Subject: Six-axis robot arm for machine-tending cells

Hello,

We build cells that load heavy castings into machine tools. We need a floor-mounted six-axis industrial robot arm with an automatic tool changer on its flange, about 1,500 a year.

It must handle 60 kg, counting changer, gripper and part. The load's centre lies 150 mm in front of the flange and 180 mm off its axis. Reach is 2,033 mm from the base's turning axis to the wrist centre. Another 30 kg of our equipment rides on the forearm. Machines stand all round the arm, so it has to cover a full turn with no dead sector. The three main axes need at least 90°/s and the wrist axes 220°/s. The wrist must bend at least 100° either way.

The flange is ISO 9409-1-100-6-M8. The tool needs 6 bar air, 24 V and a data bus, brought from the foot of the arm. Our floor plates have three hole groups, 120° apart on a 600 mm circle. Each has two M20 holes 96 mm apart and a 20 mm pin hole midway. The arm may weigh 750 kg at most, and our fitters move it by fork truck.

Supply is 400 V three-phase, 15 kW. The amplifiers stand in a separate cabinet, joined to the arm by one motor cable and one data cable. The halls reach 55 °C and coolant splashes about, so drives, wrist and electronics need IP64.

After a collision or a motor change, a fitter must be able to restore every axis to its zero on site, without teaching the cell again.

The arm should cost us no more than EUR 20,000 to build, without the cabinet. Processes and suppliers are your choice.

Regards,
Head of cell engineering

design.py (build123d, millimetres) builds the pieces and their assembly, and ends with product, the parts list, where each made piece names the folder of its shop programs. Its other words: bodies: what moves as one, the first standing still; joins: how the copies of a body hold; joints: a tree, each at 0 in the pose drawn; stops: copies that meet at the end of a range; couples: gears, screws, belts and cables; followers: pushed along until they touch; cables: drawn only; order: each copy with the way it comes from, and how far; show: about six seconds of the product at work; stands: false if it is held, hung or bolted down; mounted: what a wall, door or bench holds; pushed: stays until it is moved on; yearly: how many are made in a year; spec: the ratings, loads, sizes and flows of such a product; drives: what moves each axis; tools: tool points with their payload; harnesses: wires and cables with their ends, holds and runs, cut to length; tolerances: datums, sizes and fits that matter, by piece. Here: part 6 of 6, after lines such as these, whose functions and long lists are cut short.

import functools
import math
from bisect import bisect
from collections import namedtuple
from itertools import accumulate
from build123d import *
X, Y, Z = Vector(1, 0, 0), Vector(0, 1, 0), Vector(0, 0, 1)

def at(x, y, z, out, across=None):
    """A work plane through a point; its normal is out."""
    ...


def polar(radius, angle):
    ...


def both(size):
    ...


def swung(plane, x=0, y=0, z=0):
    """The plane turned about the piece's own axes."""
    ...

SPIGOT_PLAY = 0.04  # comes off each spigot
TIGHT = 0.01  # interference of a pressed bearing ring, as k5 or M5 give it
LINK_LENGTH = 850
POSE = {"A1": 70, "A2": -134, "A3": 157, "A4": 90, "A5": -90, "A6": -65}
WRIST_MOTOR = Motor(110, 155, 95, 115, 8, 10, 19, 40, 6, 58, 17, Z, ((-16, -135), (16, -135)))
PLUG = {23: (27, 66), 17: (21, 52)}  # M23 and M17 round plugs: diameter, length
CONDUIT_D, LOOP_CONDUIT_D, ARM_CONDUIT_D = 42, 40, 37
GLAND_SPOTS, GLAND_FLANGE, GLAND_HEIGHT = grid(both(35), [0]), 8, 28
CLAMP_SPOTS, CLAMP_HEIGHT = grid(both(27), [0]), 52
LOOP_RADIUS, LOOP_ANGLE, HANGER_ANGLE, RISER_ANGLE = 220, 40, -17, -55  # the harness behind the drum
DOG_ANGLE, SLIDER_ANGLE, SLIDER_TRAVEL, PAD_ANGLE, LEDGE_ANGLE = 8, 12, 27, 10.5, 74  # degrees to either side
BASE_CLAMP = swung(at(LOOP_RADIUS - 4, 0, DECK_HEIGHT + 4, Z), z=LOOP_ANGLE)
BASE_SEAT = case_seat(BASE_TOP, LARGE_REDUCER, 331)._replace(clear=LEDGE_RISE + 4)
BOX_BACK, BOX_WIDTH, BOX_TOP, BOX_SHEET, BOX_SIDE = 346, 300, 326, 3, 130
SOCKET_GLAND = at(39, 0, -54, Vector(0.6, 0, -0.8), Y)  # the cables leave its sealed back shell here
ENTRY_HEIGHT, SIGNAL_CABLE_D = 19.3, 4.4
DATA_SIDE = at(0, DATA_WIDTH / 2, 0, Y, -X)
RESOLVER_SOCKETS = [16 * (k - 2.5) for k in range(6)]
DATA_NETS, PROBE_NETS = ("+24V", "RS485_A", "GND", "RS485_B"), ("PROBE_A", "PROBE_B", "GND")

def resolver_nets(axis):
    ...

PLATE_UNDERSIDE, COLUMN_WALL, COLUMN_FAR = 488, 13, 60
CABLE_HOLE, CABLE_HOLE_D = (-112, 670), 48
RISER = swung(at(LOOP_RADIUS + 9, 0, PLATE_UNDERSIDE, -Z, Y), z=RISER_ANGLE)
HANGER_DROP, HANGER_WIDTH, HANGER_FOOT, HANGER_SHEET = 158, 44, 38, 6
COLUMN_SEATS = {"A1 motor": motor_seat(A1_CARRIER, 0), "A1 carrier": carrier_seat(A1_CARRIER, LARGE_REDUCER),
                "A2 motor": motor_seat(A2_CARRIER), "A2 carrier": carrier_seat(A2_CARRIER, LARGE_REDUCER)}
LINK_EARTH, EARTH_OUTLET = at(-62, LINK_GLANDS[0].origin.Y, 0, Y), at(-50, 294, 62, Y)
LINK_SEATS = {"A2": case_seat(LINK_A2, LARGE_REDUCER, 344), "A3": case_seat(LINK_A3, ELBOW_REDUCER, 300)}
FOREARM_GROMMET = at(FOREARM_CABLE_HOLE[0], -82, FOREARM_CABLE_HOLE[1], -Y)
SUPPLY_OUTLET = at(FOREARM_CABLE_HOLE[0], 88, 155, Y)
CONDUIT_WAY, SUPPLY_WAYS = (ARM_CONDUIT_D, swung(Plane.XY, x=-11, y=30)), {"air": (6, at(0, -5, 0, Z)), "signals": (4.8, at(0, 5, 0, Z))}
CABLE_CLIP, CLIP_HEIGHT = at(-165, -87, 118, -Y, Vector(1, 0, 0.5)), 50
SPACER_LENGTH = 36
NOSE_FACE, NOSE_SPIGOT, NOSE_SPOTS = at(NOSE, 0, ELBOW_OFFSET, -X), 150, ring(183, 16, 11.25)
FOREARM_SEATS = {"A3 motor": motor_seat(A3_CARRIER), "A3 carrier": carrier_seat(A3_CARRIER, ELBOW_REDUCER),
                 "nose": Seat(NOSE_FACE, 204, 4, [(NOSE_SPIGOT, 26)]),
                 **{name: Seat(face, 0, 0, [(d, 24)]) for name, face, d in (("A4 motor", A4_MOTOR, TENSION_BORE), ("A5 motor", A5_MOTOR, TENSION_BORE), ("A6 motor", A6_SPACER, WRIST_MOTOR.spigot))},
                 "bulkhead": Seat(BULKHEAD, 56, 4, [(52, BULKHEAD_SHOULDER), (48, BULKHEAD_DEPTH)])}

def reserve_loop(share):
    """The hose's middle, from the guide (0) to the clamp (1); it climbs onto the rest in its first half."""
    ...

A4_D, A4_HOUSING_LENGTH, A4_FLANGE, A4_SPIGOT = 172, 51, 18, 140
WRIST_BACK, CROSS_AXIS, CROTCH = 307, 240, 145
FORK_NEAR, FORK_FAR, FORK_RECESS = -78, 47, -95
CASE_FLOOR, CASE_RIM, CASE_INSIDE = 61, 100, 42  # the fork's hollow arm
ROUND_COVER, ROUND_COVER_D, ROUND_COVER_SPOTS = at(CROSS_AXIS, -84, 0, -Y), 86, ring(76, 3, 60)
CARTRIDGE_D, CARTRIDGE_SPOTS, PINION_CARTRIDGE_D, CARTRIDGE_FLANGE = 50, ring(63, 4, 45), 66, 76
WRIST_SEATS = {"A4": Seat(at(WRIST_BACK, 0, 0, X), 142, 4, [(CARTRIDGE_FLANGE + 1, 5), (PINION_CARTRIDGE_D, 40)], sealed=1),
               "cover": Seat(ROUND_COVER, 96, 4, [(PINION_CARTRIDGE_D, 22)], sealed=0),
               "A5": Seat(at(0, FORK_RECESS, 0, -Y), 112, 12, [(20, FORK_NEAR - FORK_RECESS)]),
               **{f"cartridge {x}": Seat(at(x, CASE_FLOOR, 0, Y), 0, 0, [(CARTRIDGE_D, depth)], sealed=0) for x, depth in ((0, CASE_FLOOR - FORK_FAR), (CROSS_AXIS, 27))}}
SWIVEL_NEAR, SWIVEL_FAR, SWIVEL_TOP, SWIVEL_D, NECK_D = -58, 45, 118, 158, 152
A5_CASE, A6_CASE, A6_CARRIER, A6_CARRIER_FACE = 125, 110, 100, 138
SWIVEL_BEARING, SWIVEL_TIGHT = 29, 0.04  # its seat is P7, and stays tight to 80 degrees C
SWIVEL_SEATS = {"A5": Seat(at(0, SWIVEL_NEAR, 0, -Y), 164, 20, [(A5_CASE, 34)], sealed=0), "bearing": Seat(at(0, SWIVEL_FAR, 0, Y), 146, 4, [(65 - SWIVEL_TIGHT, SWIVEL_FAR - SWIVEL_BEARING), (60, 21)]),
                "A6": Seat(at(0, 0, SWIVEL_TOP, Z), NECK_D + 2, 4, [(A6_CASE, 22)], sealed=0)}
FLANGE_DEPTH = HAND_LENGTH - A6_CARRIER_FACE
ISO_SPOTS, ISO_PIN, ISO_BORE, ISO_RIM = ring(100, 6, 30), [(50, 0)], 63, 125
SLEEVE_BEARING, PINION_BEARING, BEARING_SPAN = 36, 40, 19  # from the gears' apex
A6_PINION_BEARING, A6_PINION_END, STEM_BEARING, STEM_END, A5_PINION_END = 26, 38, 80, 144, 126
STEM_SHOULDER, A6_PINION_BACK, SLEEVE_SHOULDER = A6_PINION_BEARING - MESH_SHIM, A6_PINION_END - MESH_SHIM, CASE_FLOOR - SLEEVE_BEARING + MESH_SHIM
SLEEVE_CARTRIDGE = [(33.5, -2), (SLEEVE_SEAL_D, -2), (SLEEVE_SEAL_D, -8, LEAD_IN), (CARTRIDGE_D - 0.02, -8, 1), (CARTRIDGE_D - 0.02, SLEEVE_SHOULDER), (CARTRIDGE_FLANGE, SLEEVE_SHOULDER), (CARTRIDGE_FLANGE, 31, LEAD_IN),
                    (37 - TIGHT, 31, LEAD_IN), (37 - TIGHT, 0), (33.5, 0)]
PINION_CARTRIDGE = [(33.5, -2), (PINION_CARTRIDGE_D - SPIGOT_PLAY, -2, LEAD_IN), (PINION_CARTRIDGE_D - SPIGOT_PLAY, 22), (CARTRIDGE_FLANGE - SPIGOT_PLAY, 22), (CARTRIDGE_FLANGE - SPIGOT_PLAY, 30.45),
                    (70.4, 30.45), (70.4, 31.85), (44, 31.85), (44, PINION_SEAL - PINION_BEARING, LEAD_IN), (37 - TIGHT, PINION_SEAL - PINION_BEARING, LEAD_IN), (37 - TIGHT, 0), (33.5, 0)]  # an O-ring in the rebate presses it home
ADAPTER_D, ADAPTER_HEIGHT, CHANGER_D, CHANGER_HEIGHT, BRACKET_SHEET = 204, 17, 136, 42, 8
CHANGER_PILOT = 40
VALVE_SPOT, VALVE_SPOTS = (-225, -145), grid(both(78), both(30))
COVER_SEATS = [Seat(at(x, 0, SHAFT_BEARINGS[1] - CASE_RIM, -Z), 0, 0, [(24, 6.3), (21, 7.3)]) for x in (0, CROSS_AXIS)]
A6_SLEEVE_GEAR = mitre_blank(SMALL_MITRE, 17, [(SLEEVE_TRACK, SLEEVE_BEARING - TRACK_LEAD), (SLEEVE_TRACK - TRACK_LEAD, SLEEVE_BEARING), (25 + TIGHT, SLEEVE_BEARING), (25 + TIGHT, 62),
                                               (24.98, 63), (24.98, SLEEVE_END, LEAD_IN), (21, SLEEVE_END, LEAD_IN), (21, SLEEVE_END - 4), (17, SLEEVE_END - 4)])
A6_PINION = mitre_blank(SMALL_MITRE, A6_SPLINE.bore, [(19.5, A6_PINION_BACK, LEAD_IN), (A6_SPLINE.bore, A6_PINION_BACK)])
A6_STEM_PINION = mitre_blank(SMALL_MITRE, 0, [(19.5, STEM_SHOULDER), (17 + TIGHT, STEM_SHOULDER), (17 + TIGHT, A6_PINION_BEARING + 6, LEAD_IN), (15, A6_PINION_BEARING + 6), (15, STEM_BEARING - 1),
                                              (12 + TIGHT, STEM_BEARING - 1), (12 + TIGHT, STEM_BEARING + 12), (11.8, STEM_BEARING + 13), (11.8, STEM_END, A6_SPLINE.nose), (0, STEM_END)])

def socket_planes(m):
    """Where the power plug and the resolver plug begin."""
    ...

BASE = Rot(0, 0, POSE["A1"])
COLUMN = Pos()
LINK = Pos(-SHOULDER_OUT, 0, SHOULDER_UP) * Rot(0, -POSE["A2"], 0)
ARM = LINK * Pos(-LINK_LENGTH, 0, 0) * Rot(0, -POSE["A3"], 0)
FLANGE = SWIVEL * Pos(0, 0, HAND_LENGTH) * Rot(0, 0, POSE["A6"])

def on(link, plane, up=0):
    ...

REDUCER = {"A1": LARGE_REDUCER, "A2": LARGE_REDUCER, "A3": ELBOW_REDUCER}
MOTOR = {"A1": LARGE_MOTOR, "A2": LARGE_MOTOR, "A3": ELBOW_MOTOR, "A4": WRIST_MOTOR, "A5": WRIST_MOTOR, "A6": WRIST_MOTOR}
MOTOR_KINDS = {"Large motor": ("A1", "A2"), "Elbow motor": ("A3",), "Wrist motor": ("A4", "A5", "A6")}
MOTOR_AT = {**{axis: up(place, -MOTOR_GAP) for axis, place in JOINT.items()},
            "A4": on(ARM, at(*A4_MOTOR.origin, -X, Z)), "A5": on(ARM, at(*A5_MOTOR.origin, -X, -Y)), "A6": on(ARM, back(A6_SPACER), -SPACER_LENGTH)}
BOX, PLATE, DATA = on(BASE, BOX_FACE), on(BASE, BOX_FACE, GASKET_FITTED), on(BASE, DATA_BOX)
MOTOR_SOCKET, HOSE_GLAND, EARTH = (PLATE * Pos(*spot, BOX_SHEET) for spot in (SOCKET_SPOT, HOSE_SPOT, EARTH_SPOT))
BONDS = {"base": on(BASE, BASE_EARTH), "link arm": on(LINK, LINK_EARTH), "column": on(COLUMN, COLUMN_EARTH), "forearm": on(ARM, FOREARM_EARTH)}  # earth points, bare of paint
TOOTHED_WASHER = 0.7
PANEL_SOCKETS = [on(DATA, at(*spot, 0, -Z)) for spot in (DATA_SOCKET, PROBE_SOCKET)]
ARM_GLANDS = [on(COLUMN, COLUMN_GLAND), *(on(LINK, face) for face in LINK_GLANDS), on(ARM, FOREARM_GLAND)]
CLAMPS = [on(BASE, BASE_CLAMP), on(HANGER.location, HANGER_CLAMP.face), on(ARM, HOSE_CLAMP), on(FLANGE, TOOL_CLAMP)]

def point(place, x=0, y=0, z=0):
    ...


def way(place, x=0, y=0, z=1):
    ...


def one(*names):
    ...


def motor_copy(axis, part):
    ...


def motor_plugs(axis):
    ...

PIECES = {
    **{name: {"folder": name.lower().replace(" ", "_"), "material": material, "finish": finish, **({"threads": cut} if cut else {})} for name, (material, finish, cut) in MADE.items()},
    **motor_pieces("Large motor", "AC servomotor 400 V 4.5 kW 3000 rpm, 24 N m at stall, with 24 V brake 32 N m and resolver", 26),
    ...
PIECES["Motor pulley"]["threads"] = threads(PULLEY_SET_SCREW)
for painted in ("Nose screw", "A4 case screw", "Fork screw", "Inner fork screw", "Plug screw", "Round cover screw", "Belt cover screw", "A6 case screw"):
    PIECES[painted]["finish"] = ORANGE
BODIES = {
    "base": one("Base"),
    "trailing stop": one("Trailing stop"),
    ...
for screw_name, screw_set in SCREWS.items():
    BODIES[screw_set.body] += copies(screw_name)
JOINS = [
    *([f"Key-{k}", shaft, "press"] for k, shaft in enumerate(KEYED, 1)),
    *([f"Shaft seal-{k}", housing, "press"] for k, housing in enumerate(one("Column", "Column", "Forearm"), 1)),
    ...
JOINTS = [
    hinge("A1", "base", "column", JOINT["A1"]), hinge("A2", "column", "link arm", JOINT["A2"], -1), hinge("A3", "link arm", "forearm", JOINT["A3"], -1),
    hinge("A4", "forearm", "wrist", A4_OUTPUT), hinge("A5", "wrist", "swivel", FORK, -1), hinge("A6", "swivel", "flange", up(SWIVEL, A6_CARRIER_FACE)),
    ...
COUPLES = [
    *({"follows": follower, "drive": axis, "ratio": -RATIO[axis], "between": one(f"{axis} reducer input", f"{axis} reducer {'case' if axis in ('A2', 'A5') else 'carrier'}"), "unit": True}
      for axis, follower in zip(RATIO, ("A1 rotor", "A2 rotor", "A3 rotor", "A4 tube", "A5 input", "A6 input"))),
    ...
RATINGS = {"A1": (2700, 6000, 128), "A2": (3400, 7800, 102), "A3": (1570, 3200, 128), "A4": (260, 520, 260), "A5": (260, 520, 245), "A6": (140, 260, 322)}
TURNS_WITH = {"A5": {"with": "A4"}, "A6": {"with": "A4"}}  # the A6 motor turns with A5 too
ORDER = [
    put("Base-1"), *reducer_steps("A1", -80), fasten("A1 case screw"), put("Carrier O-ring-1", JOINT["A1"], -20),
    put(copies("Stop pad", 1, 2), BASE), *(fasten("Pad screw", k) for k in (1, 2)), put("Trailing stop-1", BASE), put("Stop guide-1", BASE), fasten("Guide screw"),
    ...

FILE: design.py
# ---------------------------------------------------------------- wiring
# The controller stands in a cabinet of its own, with the six inverters, the brake outputs, the contactors and the stop circuit that cuts them.
# Rails: 400 V three-phase from one inverter for each axis, through the motor socket and a motor cable to the motor's power plug:
#        13 A at stall and 29 A for seconds (A1, A2), 8.5 and 15 A (A3), 2.5 and 5 A (A4 to A6);
#        24 V from the brake outputs, 1 A or 0.5 A, on two more cores of each motor cable; the brakes close when it drops;
#        24 V 0.4 A through the data socket to the resolver board, which makes 13 V for the resolvers' drivers, 5 V and 3.3 V of it;
#        24 V 0.4 A, a field bus and 6 bar air for the tool's valve terminal, through the hose gland, the cable set, the hose end on the forearm and the tool's hose.
# Earth comes in on the motor socket's leading contact; from its earth rail the connector plate, each motor and each of the four large castings have a wire of their own.
# Each resolver and winding sensor reaches its input J1 to J6 by four twisted pairs, whose screen is earthed through the board's standoffs; J7 takes supply and RS-485, J8 the zeroing probe.
# The loops at shoulder and elbow are laid without twist at mid travel.
MOTOR_CABLE = {"A1": (13, 2.5, 11), "A2": (13, 2.5, 11), "A3": (8.5, 1.5, 9), **dict.fromkeys(MOTOR_KINDS["Wrist motor"], (2.5, 0.5, 7.2))}  # amps, mm2, diameter
SENSOR_COLOURS = "brown", "white", "blue", "black"
AIR_HOSE = {"kind": "PU hose 6x4 black", "d": 6}
TOOL_CABLE = {"kind": "4x0.25 robot cable black", "cores": [[net, str(pin), str(pin), colour, 0.4] for pin, (net, colour) in enumerate(zip(("TOOL_24V", "TOOL_BUS_A", "TOOL_0V", "TOOL_BUS_B"), SENSOR_COLOURS), 1)]}
TOOL_SUPPLY = {"air": (1, "fitting", AIR_HOSE, (63, 290)), "signals": (-1, "M8 4", TOOL_CABLE, (56, 315))}  # side, end, line, lengths before and behind its grommet
LOOP_LOW, LOOP_HIGH, LOOP_TURN = BASE_CLAMP.origin.Z + CLAMP_HEIGHT / 2, PLATE_UNDERSIDE - HANGER_DROP, 185  # the rolling loop of A1


def hold(place, spot, along, by=None):
    """A clamp, or without one a breakout."""
    return {**({"by": by} if by else {}), "at": point(place, *spot), "along": way(place, *along)}


def led(place, *spots):
    return [point(place, *spot) for spot in spots]


def behind_drum(*stations):
    return led(COLUMN, *((*polar(LOOP_RADIUS, angle), z) for angle, z in stations))


def plug_ends(axis):
    m = MOTOR[axis]
    tails = [on(MOTOR_AT[axis], socket, PLUG[m.plug][1]) for socket in socket_planes(m)]
    return {f"{axis} {use}": {"on": motor_copy(axis, "stator"), "drawn": plug, "by": f"M{m.plug} {pins}", "at": point(tail), "out": way(tail), "fitted_in_place": True, "keyed": "by its insert and its cable's length"}
            for use, pins, plug, tail in zip(("power", "resolver"), (6, 9), motor_plugs(axis), tails)}


def motor_cables(k, axis):
    (amps, size, d), brake = MOTOR_CABLE[axis], 1 if axis in REDUCER else 0.5
    cores = [("U", 1, "black", amps), ("V", 2, "brown", amps), ("W", 6, "grey", amps), ("BRAKE_P", 4, "red 0.5 mm2", brake), ("BRAKE_N", 5, "blue 0.5 mm2", brake)]  # pin 3 is the leading earth
    signals = zip(resolver_nets(k), ("white", "brown", "green", "yellow", "grey", "pink", "blue", "red", "black"))  # the last is the screen's drain wire
    return [{"kind": f"6x{size} screened robot cable 600 V black", "d": d, "from": "motor socket", "to": f"{axis} power",
             "cores": [["PE", f"PE{k}", "3", "green-yellow", 0], *([f"{axis}_{net}", str(5 * k - 5 + place), str(pin), colour, load] for place, (net, pin, colour, load) in enumerate(cores, 1))]},
            {"kind": "4x2x0.14 screened robot cable black", "d": SIGNAL_CABLE_D, "from": f"J{k}", "to": f"{axis} resolver",
             "cores": [[net, str(pin), str(pin), colour, 0.06 if "EXC" in net else 0.01] for pin, (net, colour) in enumerate(signals, 1)]}]


def socket_harness(name, k, reference, nets):
    place = PANEL_SOCKETS[k - 1]
    return {"name": name, "after": "Board screw-1",
            "ends": {"board": {"board": "Resolver board-1", "ref": reference}, "socket": {"on": f"Panel socket-{k}", "by": "lead", "at": point(place, z=-12), "out": way(place, z=-1), "row": way(place, 1, 0, 0), "pitch": 2}},
            "runs": [["board", 32, "socket"]],
            "wires": [[net, f"board.{pin}", f"socket.{pin}", f"AWG26 {colour}", 0.3] for pin, (net, colour) in enumerate(zip(nets, SENSOR_COLOURS), 1)]}


IN_GLAND, IN_CLAMP = ((0, 0, GLAND_HEIGHT / 2), Z), ((0, 0, CLAMP_HEIGHT / 2), Y)
CABLE_SET = {
    "name": "Cable set", "after": "M17 plug-6",
    "ends": {"motor socket": {"on": "Connector plate-1", "drawn": "Motor socket-1", "by": "heavy-duty 46", "amps": 40, "at": point(on(MOTOR_SOCKET, SOCKET_GLAND)), "out": way(on(MOTOR_SOCKET, SOCKET_GLAND))},
             "earth": {"on": "Earth screw-1", "by": "ring M6", "at": point(EARTH, z=-BOX_SHEET), "out": way(EARTH, 1, 0, 0), "row": way(EARTH, z=-1)},
             **{f"{name} earth": {"on": f"{name.capitalize()} earth screw-1", "by": "ring M6", "at": point(place, z=TOOTHED_WASHER), "out": way(place, *out), "row": way(place)}
                for (name, place), out in zip(BONDS.items(), ((0.7, -0.7, 0), -Y, Y, Y))},
             **{f"tool {use} in": {"by": "open", "at": point(HOSE_GLAND, side * 4, 0, -4), "out": way(HOSE_GLAND, z=-1)} for use, (side, _, _, _) in TOOL_SUPPLY.items()},
             **{f"tool {use} out": {"on": "Hose end-1", "by": by, "at": point(CLAMPS[2], side * 10, 42, CLAMP_HEIGHT / 2), "out": way(CLAMPS[2], *Y), "fitted_in_place": True}
                for use, (side, by, _, _) in TOOL_SUPPLY.items()},
             **{f"J{k}": {"board": "Resolver board-1", "ref": f"J{k}", "keyed": "by its axis number"} for k in range(1, 7)},
             **{name: end for axis in MOTOR for name, end in plug_ends(axis).items()}},
    "holds": {**{f"entry {k}": hold(on(DATA, DATA_SIDE), (-x, ENTRY_HEIGHT, 6), Z, "Cable entry grommet-1") for k, x in enumerate(RESOLVER_SOCKETS, 1)},
              "signals": hold(BASE, (305, -45, 232), (-0.3, 0.9, -0.3)), "box": hold(BASE, (232, 68, 110), (-0.66, 0.72, -0.2)),
              "base": hold(CLAMPS[0], *IN_CLAMP, "Conduit clamp-1"), "hanger": hold(CLAMPS[1], *IN_CLAMP, "Conduit clamp-2"), "riser": hold(RISER.location, *IN_GLAND, "Gland-1"),
              "A1": hold(COLUMN, (129, -190, 668), (0, 0.3, 1)), "column": hold(COLUMN, (10, -194, 578), -X), "A2": hold(COLUMN, (-140, -295, 850), (-0.45, 0, 0.9)),
              **{name: hold(place, *IN_GLAND, gland)
                 for (name, gland), place in zip({"shoulder": "Loop gland-1", "link foot": "Swivel gland-1", "link head": "Swivel gland-2", "elbow": "Loop gland-2"}.items(), ARM_GLANDS)},
              "earth outlet": hold(on(LINK, EARTH_OUTLET), (0, 0, 0), Z, "Earth grommet-1"), "supply": hold(ARM, (-256, 44, 122), (0, -0.15, 1)),
              **{f"{use} outlet": hold(on(on(ARM, SUPPLY_OUTLET), across), (0, 0, 0), Z, "Supply grommet-1") for use, (_, across) in SUPPLY_WAYS.items()},
              "forearm outlet": hold(on(on(ARM, FOREARM_GROMMET), CONDUIT_WAY[1]), (0, 0, 0), Z, "Forearm grommet-1"),
              "clip": hold(on(ARM, CABLE_CLIP), (0, 0, CLIP_HEIGHT), X, "Cable clip-1"), "motors": hold(ARM, (103, -150, 63), (0.8, 0, -0.6))},

    "runs": [["motor socket", 102, "box"], ["earth", 225, "box"], ["base earth", 100, "box"], *([f"J{k}", 14.4, f"entry {k}", length, "signals"] for k, length in enumerate((115, 110, 105, 108, 110, 120), 1)), ["signals", 195, "box"], ["box", 100, "base"],
             *(run for use, (_, _, _, (inside, outside)) in TOOL_SUPPLY.items() for run in ([f"tool {use} in", 200, "box"], ["supply", inside, f"{use} outlet", outside, f"tool {use} out"])),
             ["elbow", 87, "supply"], ["link foot", 165, *led(LINK, (-25, 250, 31)), "earth outlet", 74, *led(LINK, (-53, 320, 45)), "link arm earth"],
             {"via": ["base", 1415, *behind_drum(*((a, LOOP_LOW) for a in (135, 160, LOOP_TURN)), (LOOP_TURN + 31, (LOOP_LOW + LOOP_HIGH) / 2), *((a, LOOP_HIGH) for a in range(LOOP_TURN, 0, -30))), "hanger"], "cover": "conduit 36"},
             {"via": ["hanger", 250, *led(COLUMN, (*polar(232, -44), 362)), "riser"], "cover": "sleeve"},
             {"via": ["riser", 200, "A1"], "cover": "sleeve"}, ["A1", 155, "A1 power"], ["A1", 195, "A1 resolver"], ["A1", 260, *led(COLUMN, (124, -165, 715), (126, -122, 690), (122, -70, 610)), "column earth"], ["riser", 180, "column"],
             {"via": ["column", 395, *led(COLUMN, (-75, -180, 622), (CABLE_HOLE[0], -215, CABLE_HOLE[1]), (-112, -268, 730)), "A2"], "cover": "sleeve"}, ["A2", 185, "A2 power"], ["A2", 160, "A2 resolver"],
             {"via": ["column", 470, *led(COLUMN, (-140, -180, 570), (-235, -80, 585)), "shoulder"], "cover": "sleeve"},
             {"via": ["shoulder", 890, *led(COLUMN, (-290, 185, 530), (-310, 320, 495), (-295, 465, 600), (-335, 455, 775)), "link foot"], "cover": "conduit 30"},
             {"via": ["link foot", 950, *led(LINK, (-100, 218, 0), (-LINK_LENGTH / 2, 215, 0), (90 - LINK_LENGTH, 205, 0)), "link head"], "cover": "sleeve"},
             {"via": ["link head", 1200, *led(ARM, (0, 450, 0), (-130, 560, 42), (-275, 420, 88)), "elbow"], "cover": "conduit 30"},
             {"via": ["elbow", 209, "forearm outlet", 123, "clip"], "cover": "conduit 28"},
             {"via": ["clip", 312, *led(ARM, (-80, -135, 145), (0, -145, 138), (60, -150, 104)), "motors"], "cover": "conduit 28"},
             ["motors", 70, "forearm earth"], ["motors", 128, "A3 power"], ["motors", 156, "A3 resolver"], ["motors", 182, "A4 power"], ["motors", 176, "A4 resolver"], ["motors", 175, "A5 power"], ["motors", 170, "A5 resolver"],
             ["motors", 446, *led(ARM, (185, -190, 70), (215, -195, 160), (222, -120, 218)), "A6 power"], ["motors", 476, *led(ARM, (175, -192, 70), (203, -195, 160), (208, -110, 222)), "A6 resolver"]],
    "wires": [["PE", f"motor socket.PE{k}", f"{end}.1", f"{size} green-yellow"]
              for k, (end, size) in enumerate((("earth", "4 mm2"), ("base earth", "4 mm2"), ("column earth", "2.5 mm2 flex"), ("link arm earth", "2.5 mm2 flex"), ("forearm earth", "2.5 mm2 flex")), 7)],
    "cables": [*(cable for k, axis in enumerate(MOTOR, 1) for cable in motor_cables(k, axis)),
               *({**cable, "from": f"tool {use} in", "to": f"tool {use} out"} for use, (_, _, cable, _) in TOOL_SUPPLY.items())]}
VALVE_PORTS = [on(FLANGE * Pos(VALVE_SPOT), port) for port in (at(88, 20, 16, X), at(88, 31, 16, X), at(76, 40, 14, Y))]
CHANGER_PORTS = [on(FLANGE, swung(at(CHANGER_D / 2, 0, 40, X), z=a)) for a in (220, 200)] + [on(FLANGE, at(-20, 84, 40, -X))]


def tool_lead(k, name, target, by, length, cable):
    ends = {end: {"on": copy, "by": by, "at": point(port), "out": way(port)} for end, copy, port in (("valves", "Valve terminal-1", VALVE_PORTS[k]), ("changer", target, CHANGER_PORTS[k]))}
    return {"name": name, "ends": ends, "runs": [["valves", length, "changer"]], "cables": [{**cable, "from": "valves", "to": "changer"}]}


SENSOR_CABLE = {"kind": "4x0.25 cable black", "cores": [[net, str(pin), str(pin), colour, 0.1] for pin, (net, colour) in enumerate(zip(("TOOL_24V", "LOCKED", "TOOL_0V", "UNLOCKED"), SENSOR_COLOURS), 1)]}
TOOL_LEADS = [tool_lead(0, "Lock hose", "Tool changer-1", "fitting", 127, AIR_HOSE), tool_lead(1, "Unlock hose", "Tool changer-1", "fitting", 133, AIR_HOSE),
              tool_lead(2, "Changer sensor cable", "Changer signal module-1", "M8 4", 204, SENSOR_CABLE)]
VALVE_INLET = on(FLANGE * Pos(VALVE_SPOT), at(88, -22, 12, X))
# The loop gives the tool's hose length for the whole range of A4, A5 or A6. While this tool is fitted, the controller holds the sum of A4 and A6 within one turn,
# and keeps the tool's bracket off the wrist.
TOOL_HOSE = {
    "name": "Tool hose",
    "ends": {"hose end": {"on": "Hose end-1", "by": "mould", "at": point(CLAMPS[2], z=CLAMP_HEIGHT / 2), "out": way(CLAMPS[2], *-Y)},
             **{use: {"on": "Valve terminal-1", "by": by, "at": point(VALVE_INLET, side * 7), "out": way(VALVE_INLET)} for use, (side, by, _, _) in TOOL_SUPPLY.items()}},
    "holds": {"tool": hold(CLAMPS[3], *IN_CLAMP, "Conduit clamp-4"), "inlet": hold(VALVE_INLET, (-2, 8, 62), Z)},
    "runs": [{"via": ["hose end", 2305, *led(ARM, *(reserve_loop(1 - k / 12) for k in range(1, 13)), (-510, 200, 10), (-690, 0, -75), (-817, -140, -85)), "tool"], "cover": "conduit 31"},
             {"via": ["tool", 146, "inlet"], "cover": "conduit 31"}, ["inlet", 66, "air"], ["inlet", 34, "signals"]],
    "cables": [{**cable, "from": "hose end", "to": use} for use, (_, _, cable, _) in TOOL_SUPPLY.items()]}
HARNESSES = [CABLE_SET, TOOL_HOSE, *TOOL_LEADS, socket_harness("Data leads", 1, "J7", DATA_NETS), socket_harness("Probe leads", 2, "J8", PROBE_NETS)]
# The protective hose that brings the tool's supply from the floor to the connector plate
FLOOR_HOSE = [["base", point(HOSE_GLAND), way(HOSE_GLAND)], ["base", [-20, 490, 290], [-1, 0, 0.2]], ["base", [-223, 320, 288], [-0.7, -0.5, -0.4]], ["base", [-307, 300, 146], [0, 0, -1]],
              ["base", [-215, 340, 26], [0.8, 0.55, -0.15]], ["base", [60, 560, 22], [0.7, 0.7, 0]]]


def fit(seat, size, k=0, **more):
    """One of a seat's bores."""
    d, depth = seat.bores[k]
    return {"at": point(seat.face.location, z=-min(depth - 2, 12)), "d": d, "size": size, "ra": 1.6, **more}


def registers(*seats):
    """The bores that centre reducers and motors."""
    return [fit(seat, "H8") for seat in seats]


def rounds(*sizes, ra=1.6):
    """Diameters of a turned piece: (diameter, z, size)."""
    return [{"at": [0, 0, z], "d": d, "size": size, "ra": ra} for d, z, size in sizes]


def ground(*seats):
    """Seats of pressed bearing rings, (diameter, z): their interference is drawn, and the band lies evenly about it."""
    return rounds(*((d, z, "js5") for d, z in seats), ra=0.4)


def placed(band, *spots):
    """Plane faces, each by a point on it."""
    return [{"at": list(spot), "place": band} for spot in spots]


def drawing(*features, datums=()):
    return {"general": "ISO 2768-mK", **({"datums": [list(spot) for spot in datums]} if datums else {}), "features": list(features)}


def cartridge_drawing(spigot, shoulder):
    return drawing(*rounds((spigot, 8, "js6"), (37 - TIGHT, 8, "JS5"), ra=0.4), *placed(0.05, (17.5, 0, 0)), datums=[(CARTRIDGE_FLANGE / 2 - 2, 0, shoulder), (spigot / 2, 0, 8)])


SWIVEL_FIT = [round(SWIVEL_TIGHT - under, 3) for under in (0.051, 0.021)]  # 65 P7
TOLERANCES = {"Base": drawing(*registers(BASE_SEAT)), "Column": drawing(*registers(*COLUMN_SEATS.values())), "Link arm": drawing(*registers(*LINK_SEATS.values())),
              "Forearm": drawing(*registers(*(FOREARM_SEATS[name] for name in ("A3 motor", "A3 carrier", "nose", "A6 motor"))), fit(FOREARM_SEATS["bulkhead"], "H7")),
              "Motor spacer": drawing(*rounds((37, -24, "H7"), (WRIST_MOTOR.spigot - SPIGOT_PLAY, -4, "js7"), (WRIST_MOTOR.spigot, SPACER_LENGTH - 3, "H8"))),
              "A4 housing": drawing(*rounds((A4_SPIGOT, A4_HOUSING_LENGTH - 6, "H8"), (NOSE_SPIGOT - SPIGOT_PLAY, -4, "js7"))),
              "Wrist body": drawing(*(fit(WRIST_SEATS[f"cartridge {x}"], "H7") for x in (0, CROSS_AXIS)), fit(WRIST_SEATS["A5"], "H7", position=0.04),
                                    fit(WRIST_SEATS["cover"], "H7", position=0.06), fit(WRIST_SEATS["A4"], "H7", 1, position=0.06), *placed(0.03, (-20, FORK_NEAR, 0)),
                                    *placed(0.05, (0, CASE_FLOOR, 32), (WRIST_BACK - 5, 0, 36), (CROSS_AXIS + 40, ROUND_COVER.origin.Y, 0)),
                                    datums=[(40, CASE_RIM, 50), *((x, FORK_FAR + 5, CARTRIDGE_D / 2) for x in (0, CROSS_AXIS))]),
              "Swivel housing": drawing(fit(SWIVEL_SEATS["A5"], "H8"), fit(SWIVEL_SEATS["A6"], "H8", position=0.1), fit(SWIVEL_SEATS["bearing"], SWIVEL_FIT, position=0.04), *placed(0.05, (60, 0, SWIVEL_TOP)),
                                        datums=[(66, SWIVEL_NEAR, 0), (A5_CASE / 2, SWIVEL_NEAR + 12, 0)]),
              "Belt cover": drawing(*(fit(seat, "H7") for seat in COVER_SEATS)),
              "Round cover": drawing(*rounds((24, -35, "H7"), (PINION_CARTRIDGE_D - SPIGOT_PLAY, -2, "js7"))),
              "Sleeve cartridge": cartridge_drawing(*SLEEVE_CARTRIDGE[4]), "Pinion cartridge": cartridge_drawing(*PINION_CARTRIDGE[2]),
              "A6 sleeve gear": drawing(*ground((25 + TIGHT, SLEEVE_BEARING + 10)), *placed(0.05, (11, 0, A6_SLEEVE_GEAR[0][1])), datums=[(13, 0, SLEEVE_BEARING)]),
              "A6 stem pinion": drawing(*ground((17 + TIGHT, A6_PINION_BEARING + 2), (12 + TIGHT, STEM_BEARING + 2)), *placed(0.05, (11, 0, A6_STEM_PINION[0][1])), datums=[(9, 0, STEM_SHOULDER)]),
              "A6 pinion": drawing(*placed(0.05, (11, 0, A6_PINION[0][1])), datums=[(8, 0, A6_PINION_BACK)]),
              "A5 pinion": drawing(*ground((25 + TIGHT, PINION_BEARING + 10)), *rounds((26 - TIGHT, A6_PINION_BEARING + 3, "JS5"), (21, STEM_BEARING + 2, "H6"), ra=0.4)),
              "Tool flange": {"features": [{"at": [*ISO_PIN[0], -4], "size": "H7", "position": 0.03},
                                           *({"at": [0, 0, z], "d": d, "size": size} for z, d, size in ((-4, ISO_BORE, "H7"), (-4, ISO_RIM, "h8"), (-FLANGE_DEPTH - 1, A6_CARRIER, "H7")))]},
              "Tool adapter": {"features": [{"at": [0, 0, ADAPTER_HEIGHT - 4], "d": CHANGER_PILOT, "size": "H8"}]},
              "together": [["Wrist body", "Belt cover"], ["Base", "Gauge bracket"]]}


def pose(**angles):
    return {axis: angle - POSE[axis] for axis, angle in angles.items()}


product = {
    "name": "Six-axis industrial robot arm, 60 kg payload",
    "yearly": 1500,
    "pieces": PIECES, "bodies": BODIES, "joins": JOINS, "joints": JOINTS, "couples": COUPLES,
    "followers": [{"joint": "trailing stop", "between": one("Trailing stop", "Column"), "pushed": True}],
    "stops": [{"joint": "trailing stop", "at": end, "between": ["Trailing stop-1", f"Stop pad-{k}"]} for k, end in enumerate(both(SLIDER_TRAVEL), 1)],
    "drives": [{"joint": axis, "by": [motor_copy(axis, "stator"), motor_copy(axis, "rotor")], "rated": rated, "peak": peak, "speed": speed, "brake": True, **TURNS_WITH.get(axis, {})}
               for axis, (rated, peak, speed) in RATINGS.items()],
    "tools": [{"on": "Tool flange-1", "at": point(FLANGE), "payload_kg": 60}],  # tool included; its rated centre lies 150 before the flange and 180 off the axis
    "harnesses": HARNESSES, "cables": [{"d": CONDUIT_D, "finish": "black plastic", "through": FLOOR_HOSE}],
    "order": ORDER, "tolerances": TOLERANCES,
    "show": [{"move": pose(A2=-90, A3=90, A4=0, A5=45), "seconds": 1.3}, {"move": pose(A2=-45, A3=70, A5=65, A6=0), "seconds": 1},
             {"move": pose(A2=-85, A3=75, A5=100), "seconds": 0.8}, {"move": pose(A1=-60, A4=180, A5=-60, A6=180), "seconds": 1.7},
             {"move": pose(A2=-50, A3=80), "seconds": 0.8}, {"move": pose(**POSE), "seconds": 1.7}],
    "stands": False, "mounted": ["Base-1"],  # by six M20 bolts and two pins, which belong to the foundation
    # The IP number is that of motors, reducers, forearm, wrist, data box and the motor socket's back shell.
    # The hollows of base, column and link arm hold jacketed cable and drain; the connector box opens only into that of the base
    "spec": {"grams": 665000 + 10000, "volts": 400, "watts": 15000, "ip": 64, "ambient": 55, "mates": [["Tool flange-1", "PCD 100"]]}}  # 10 kg of tool, estimated
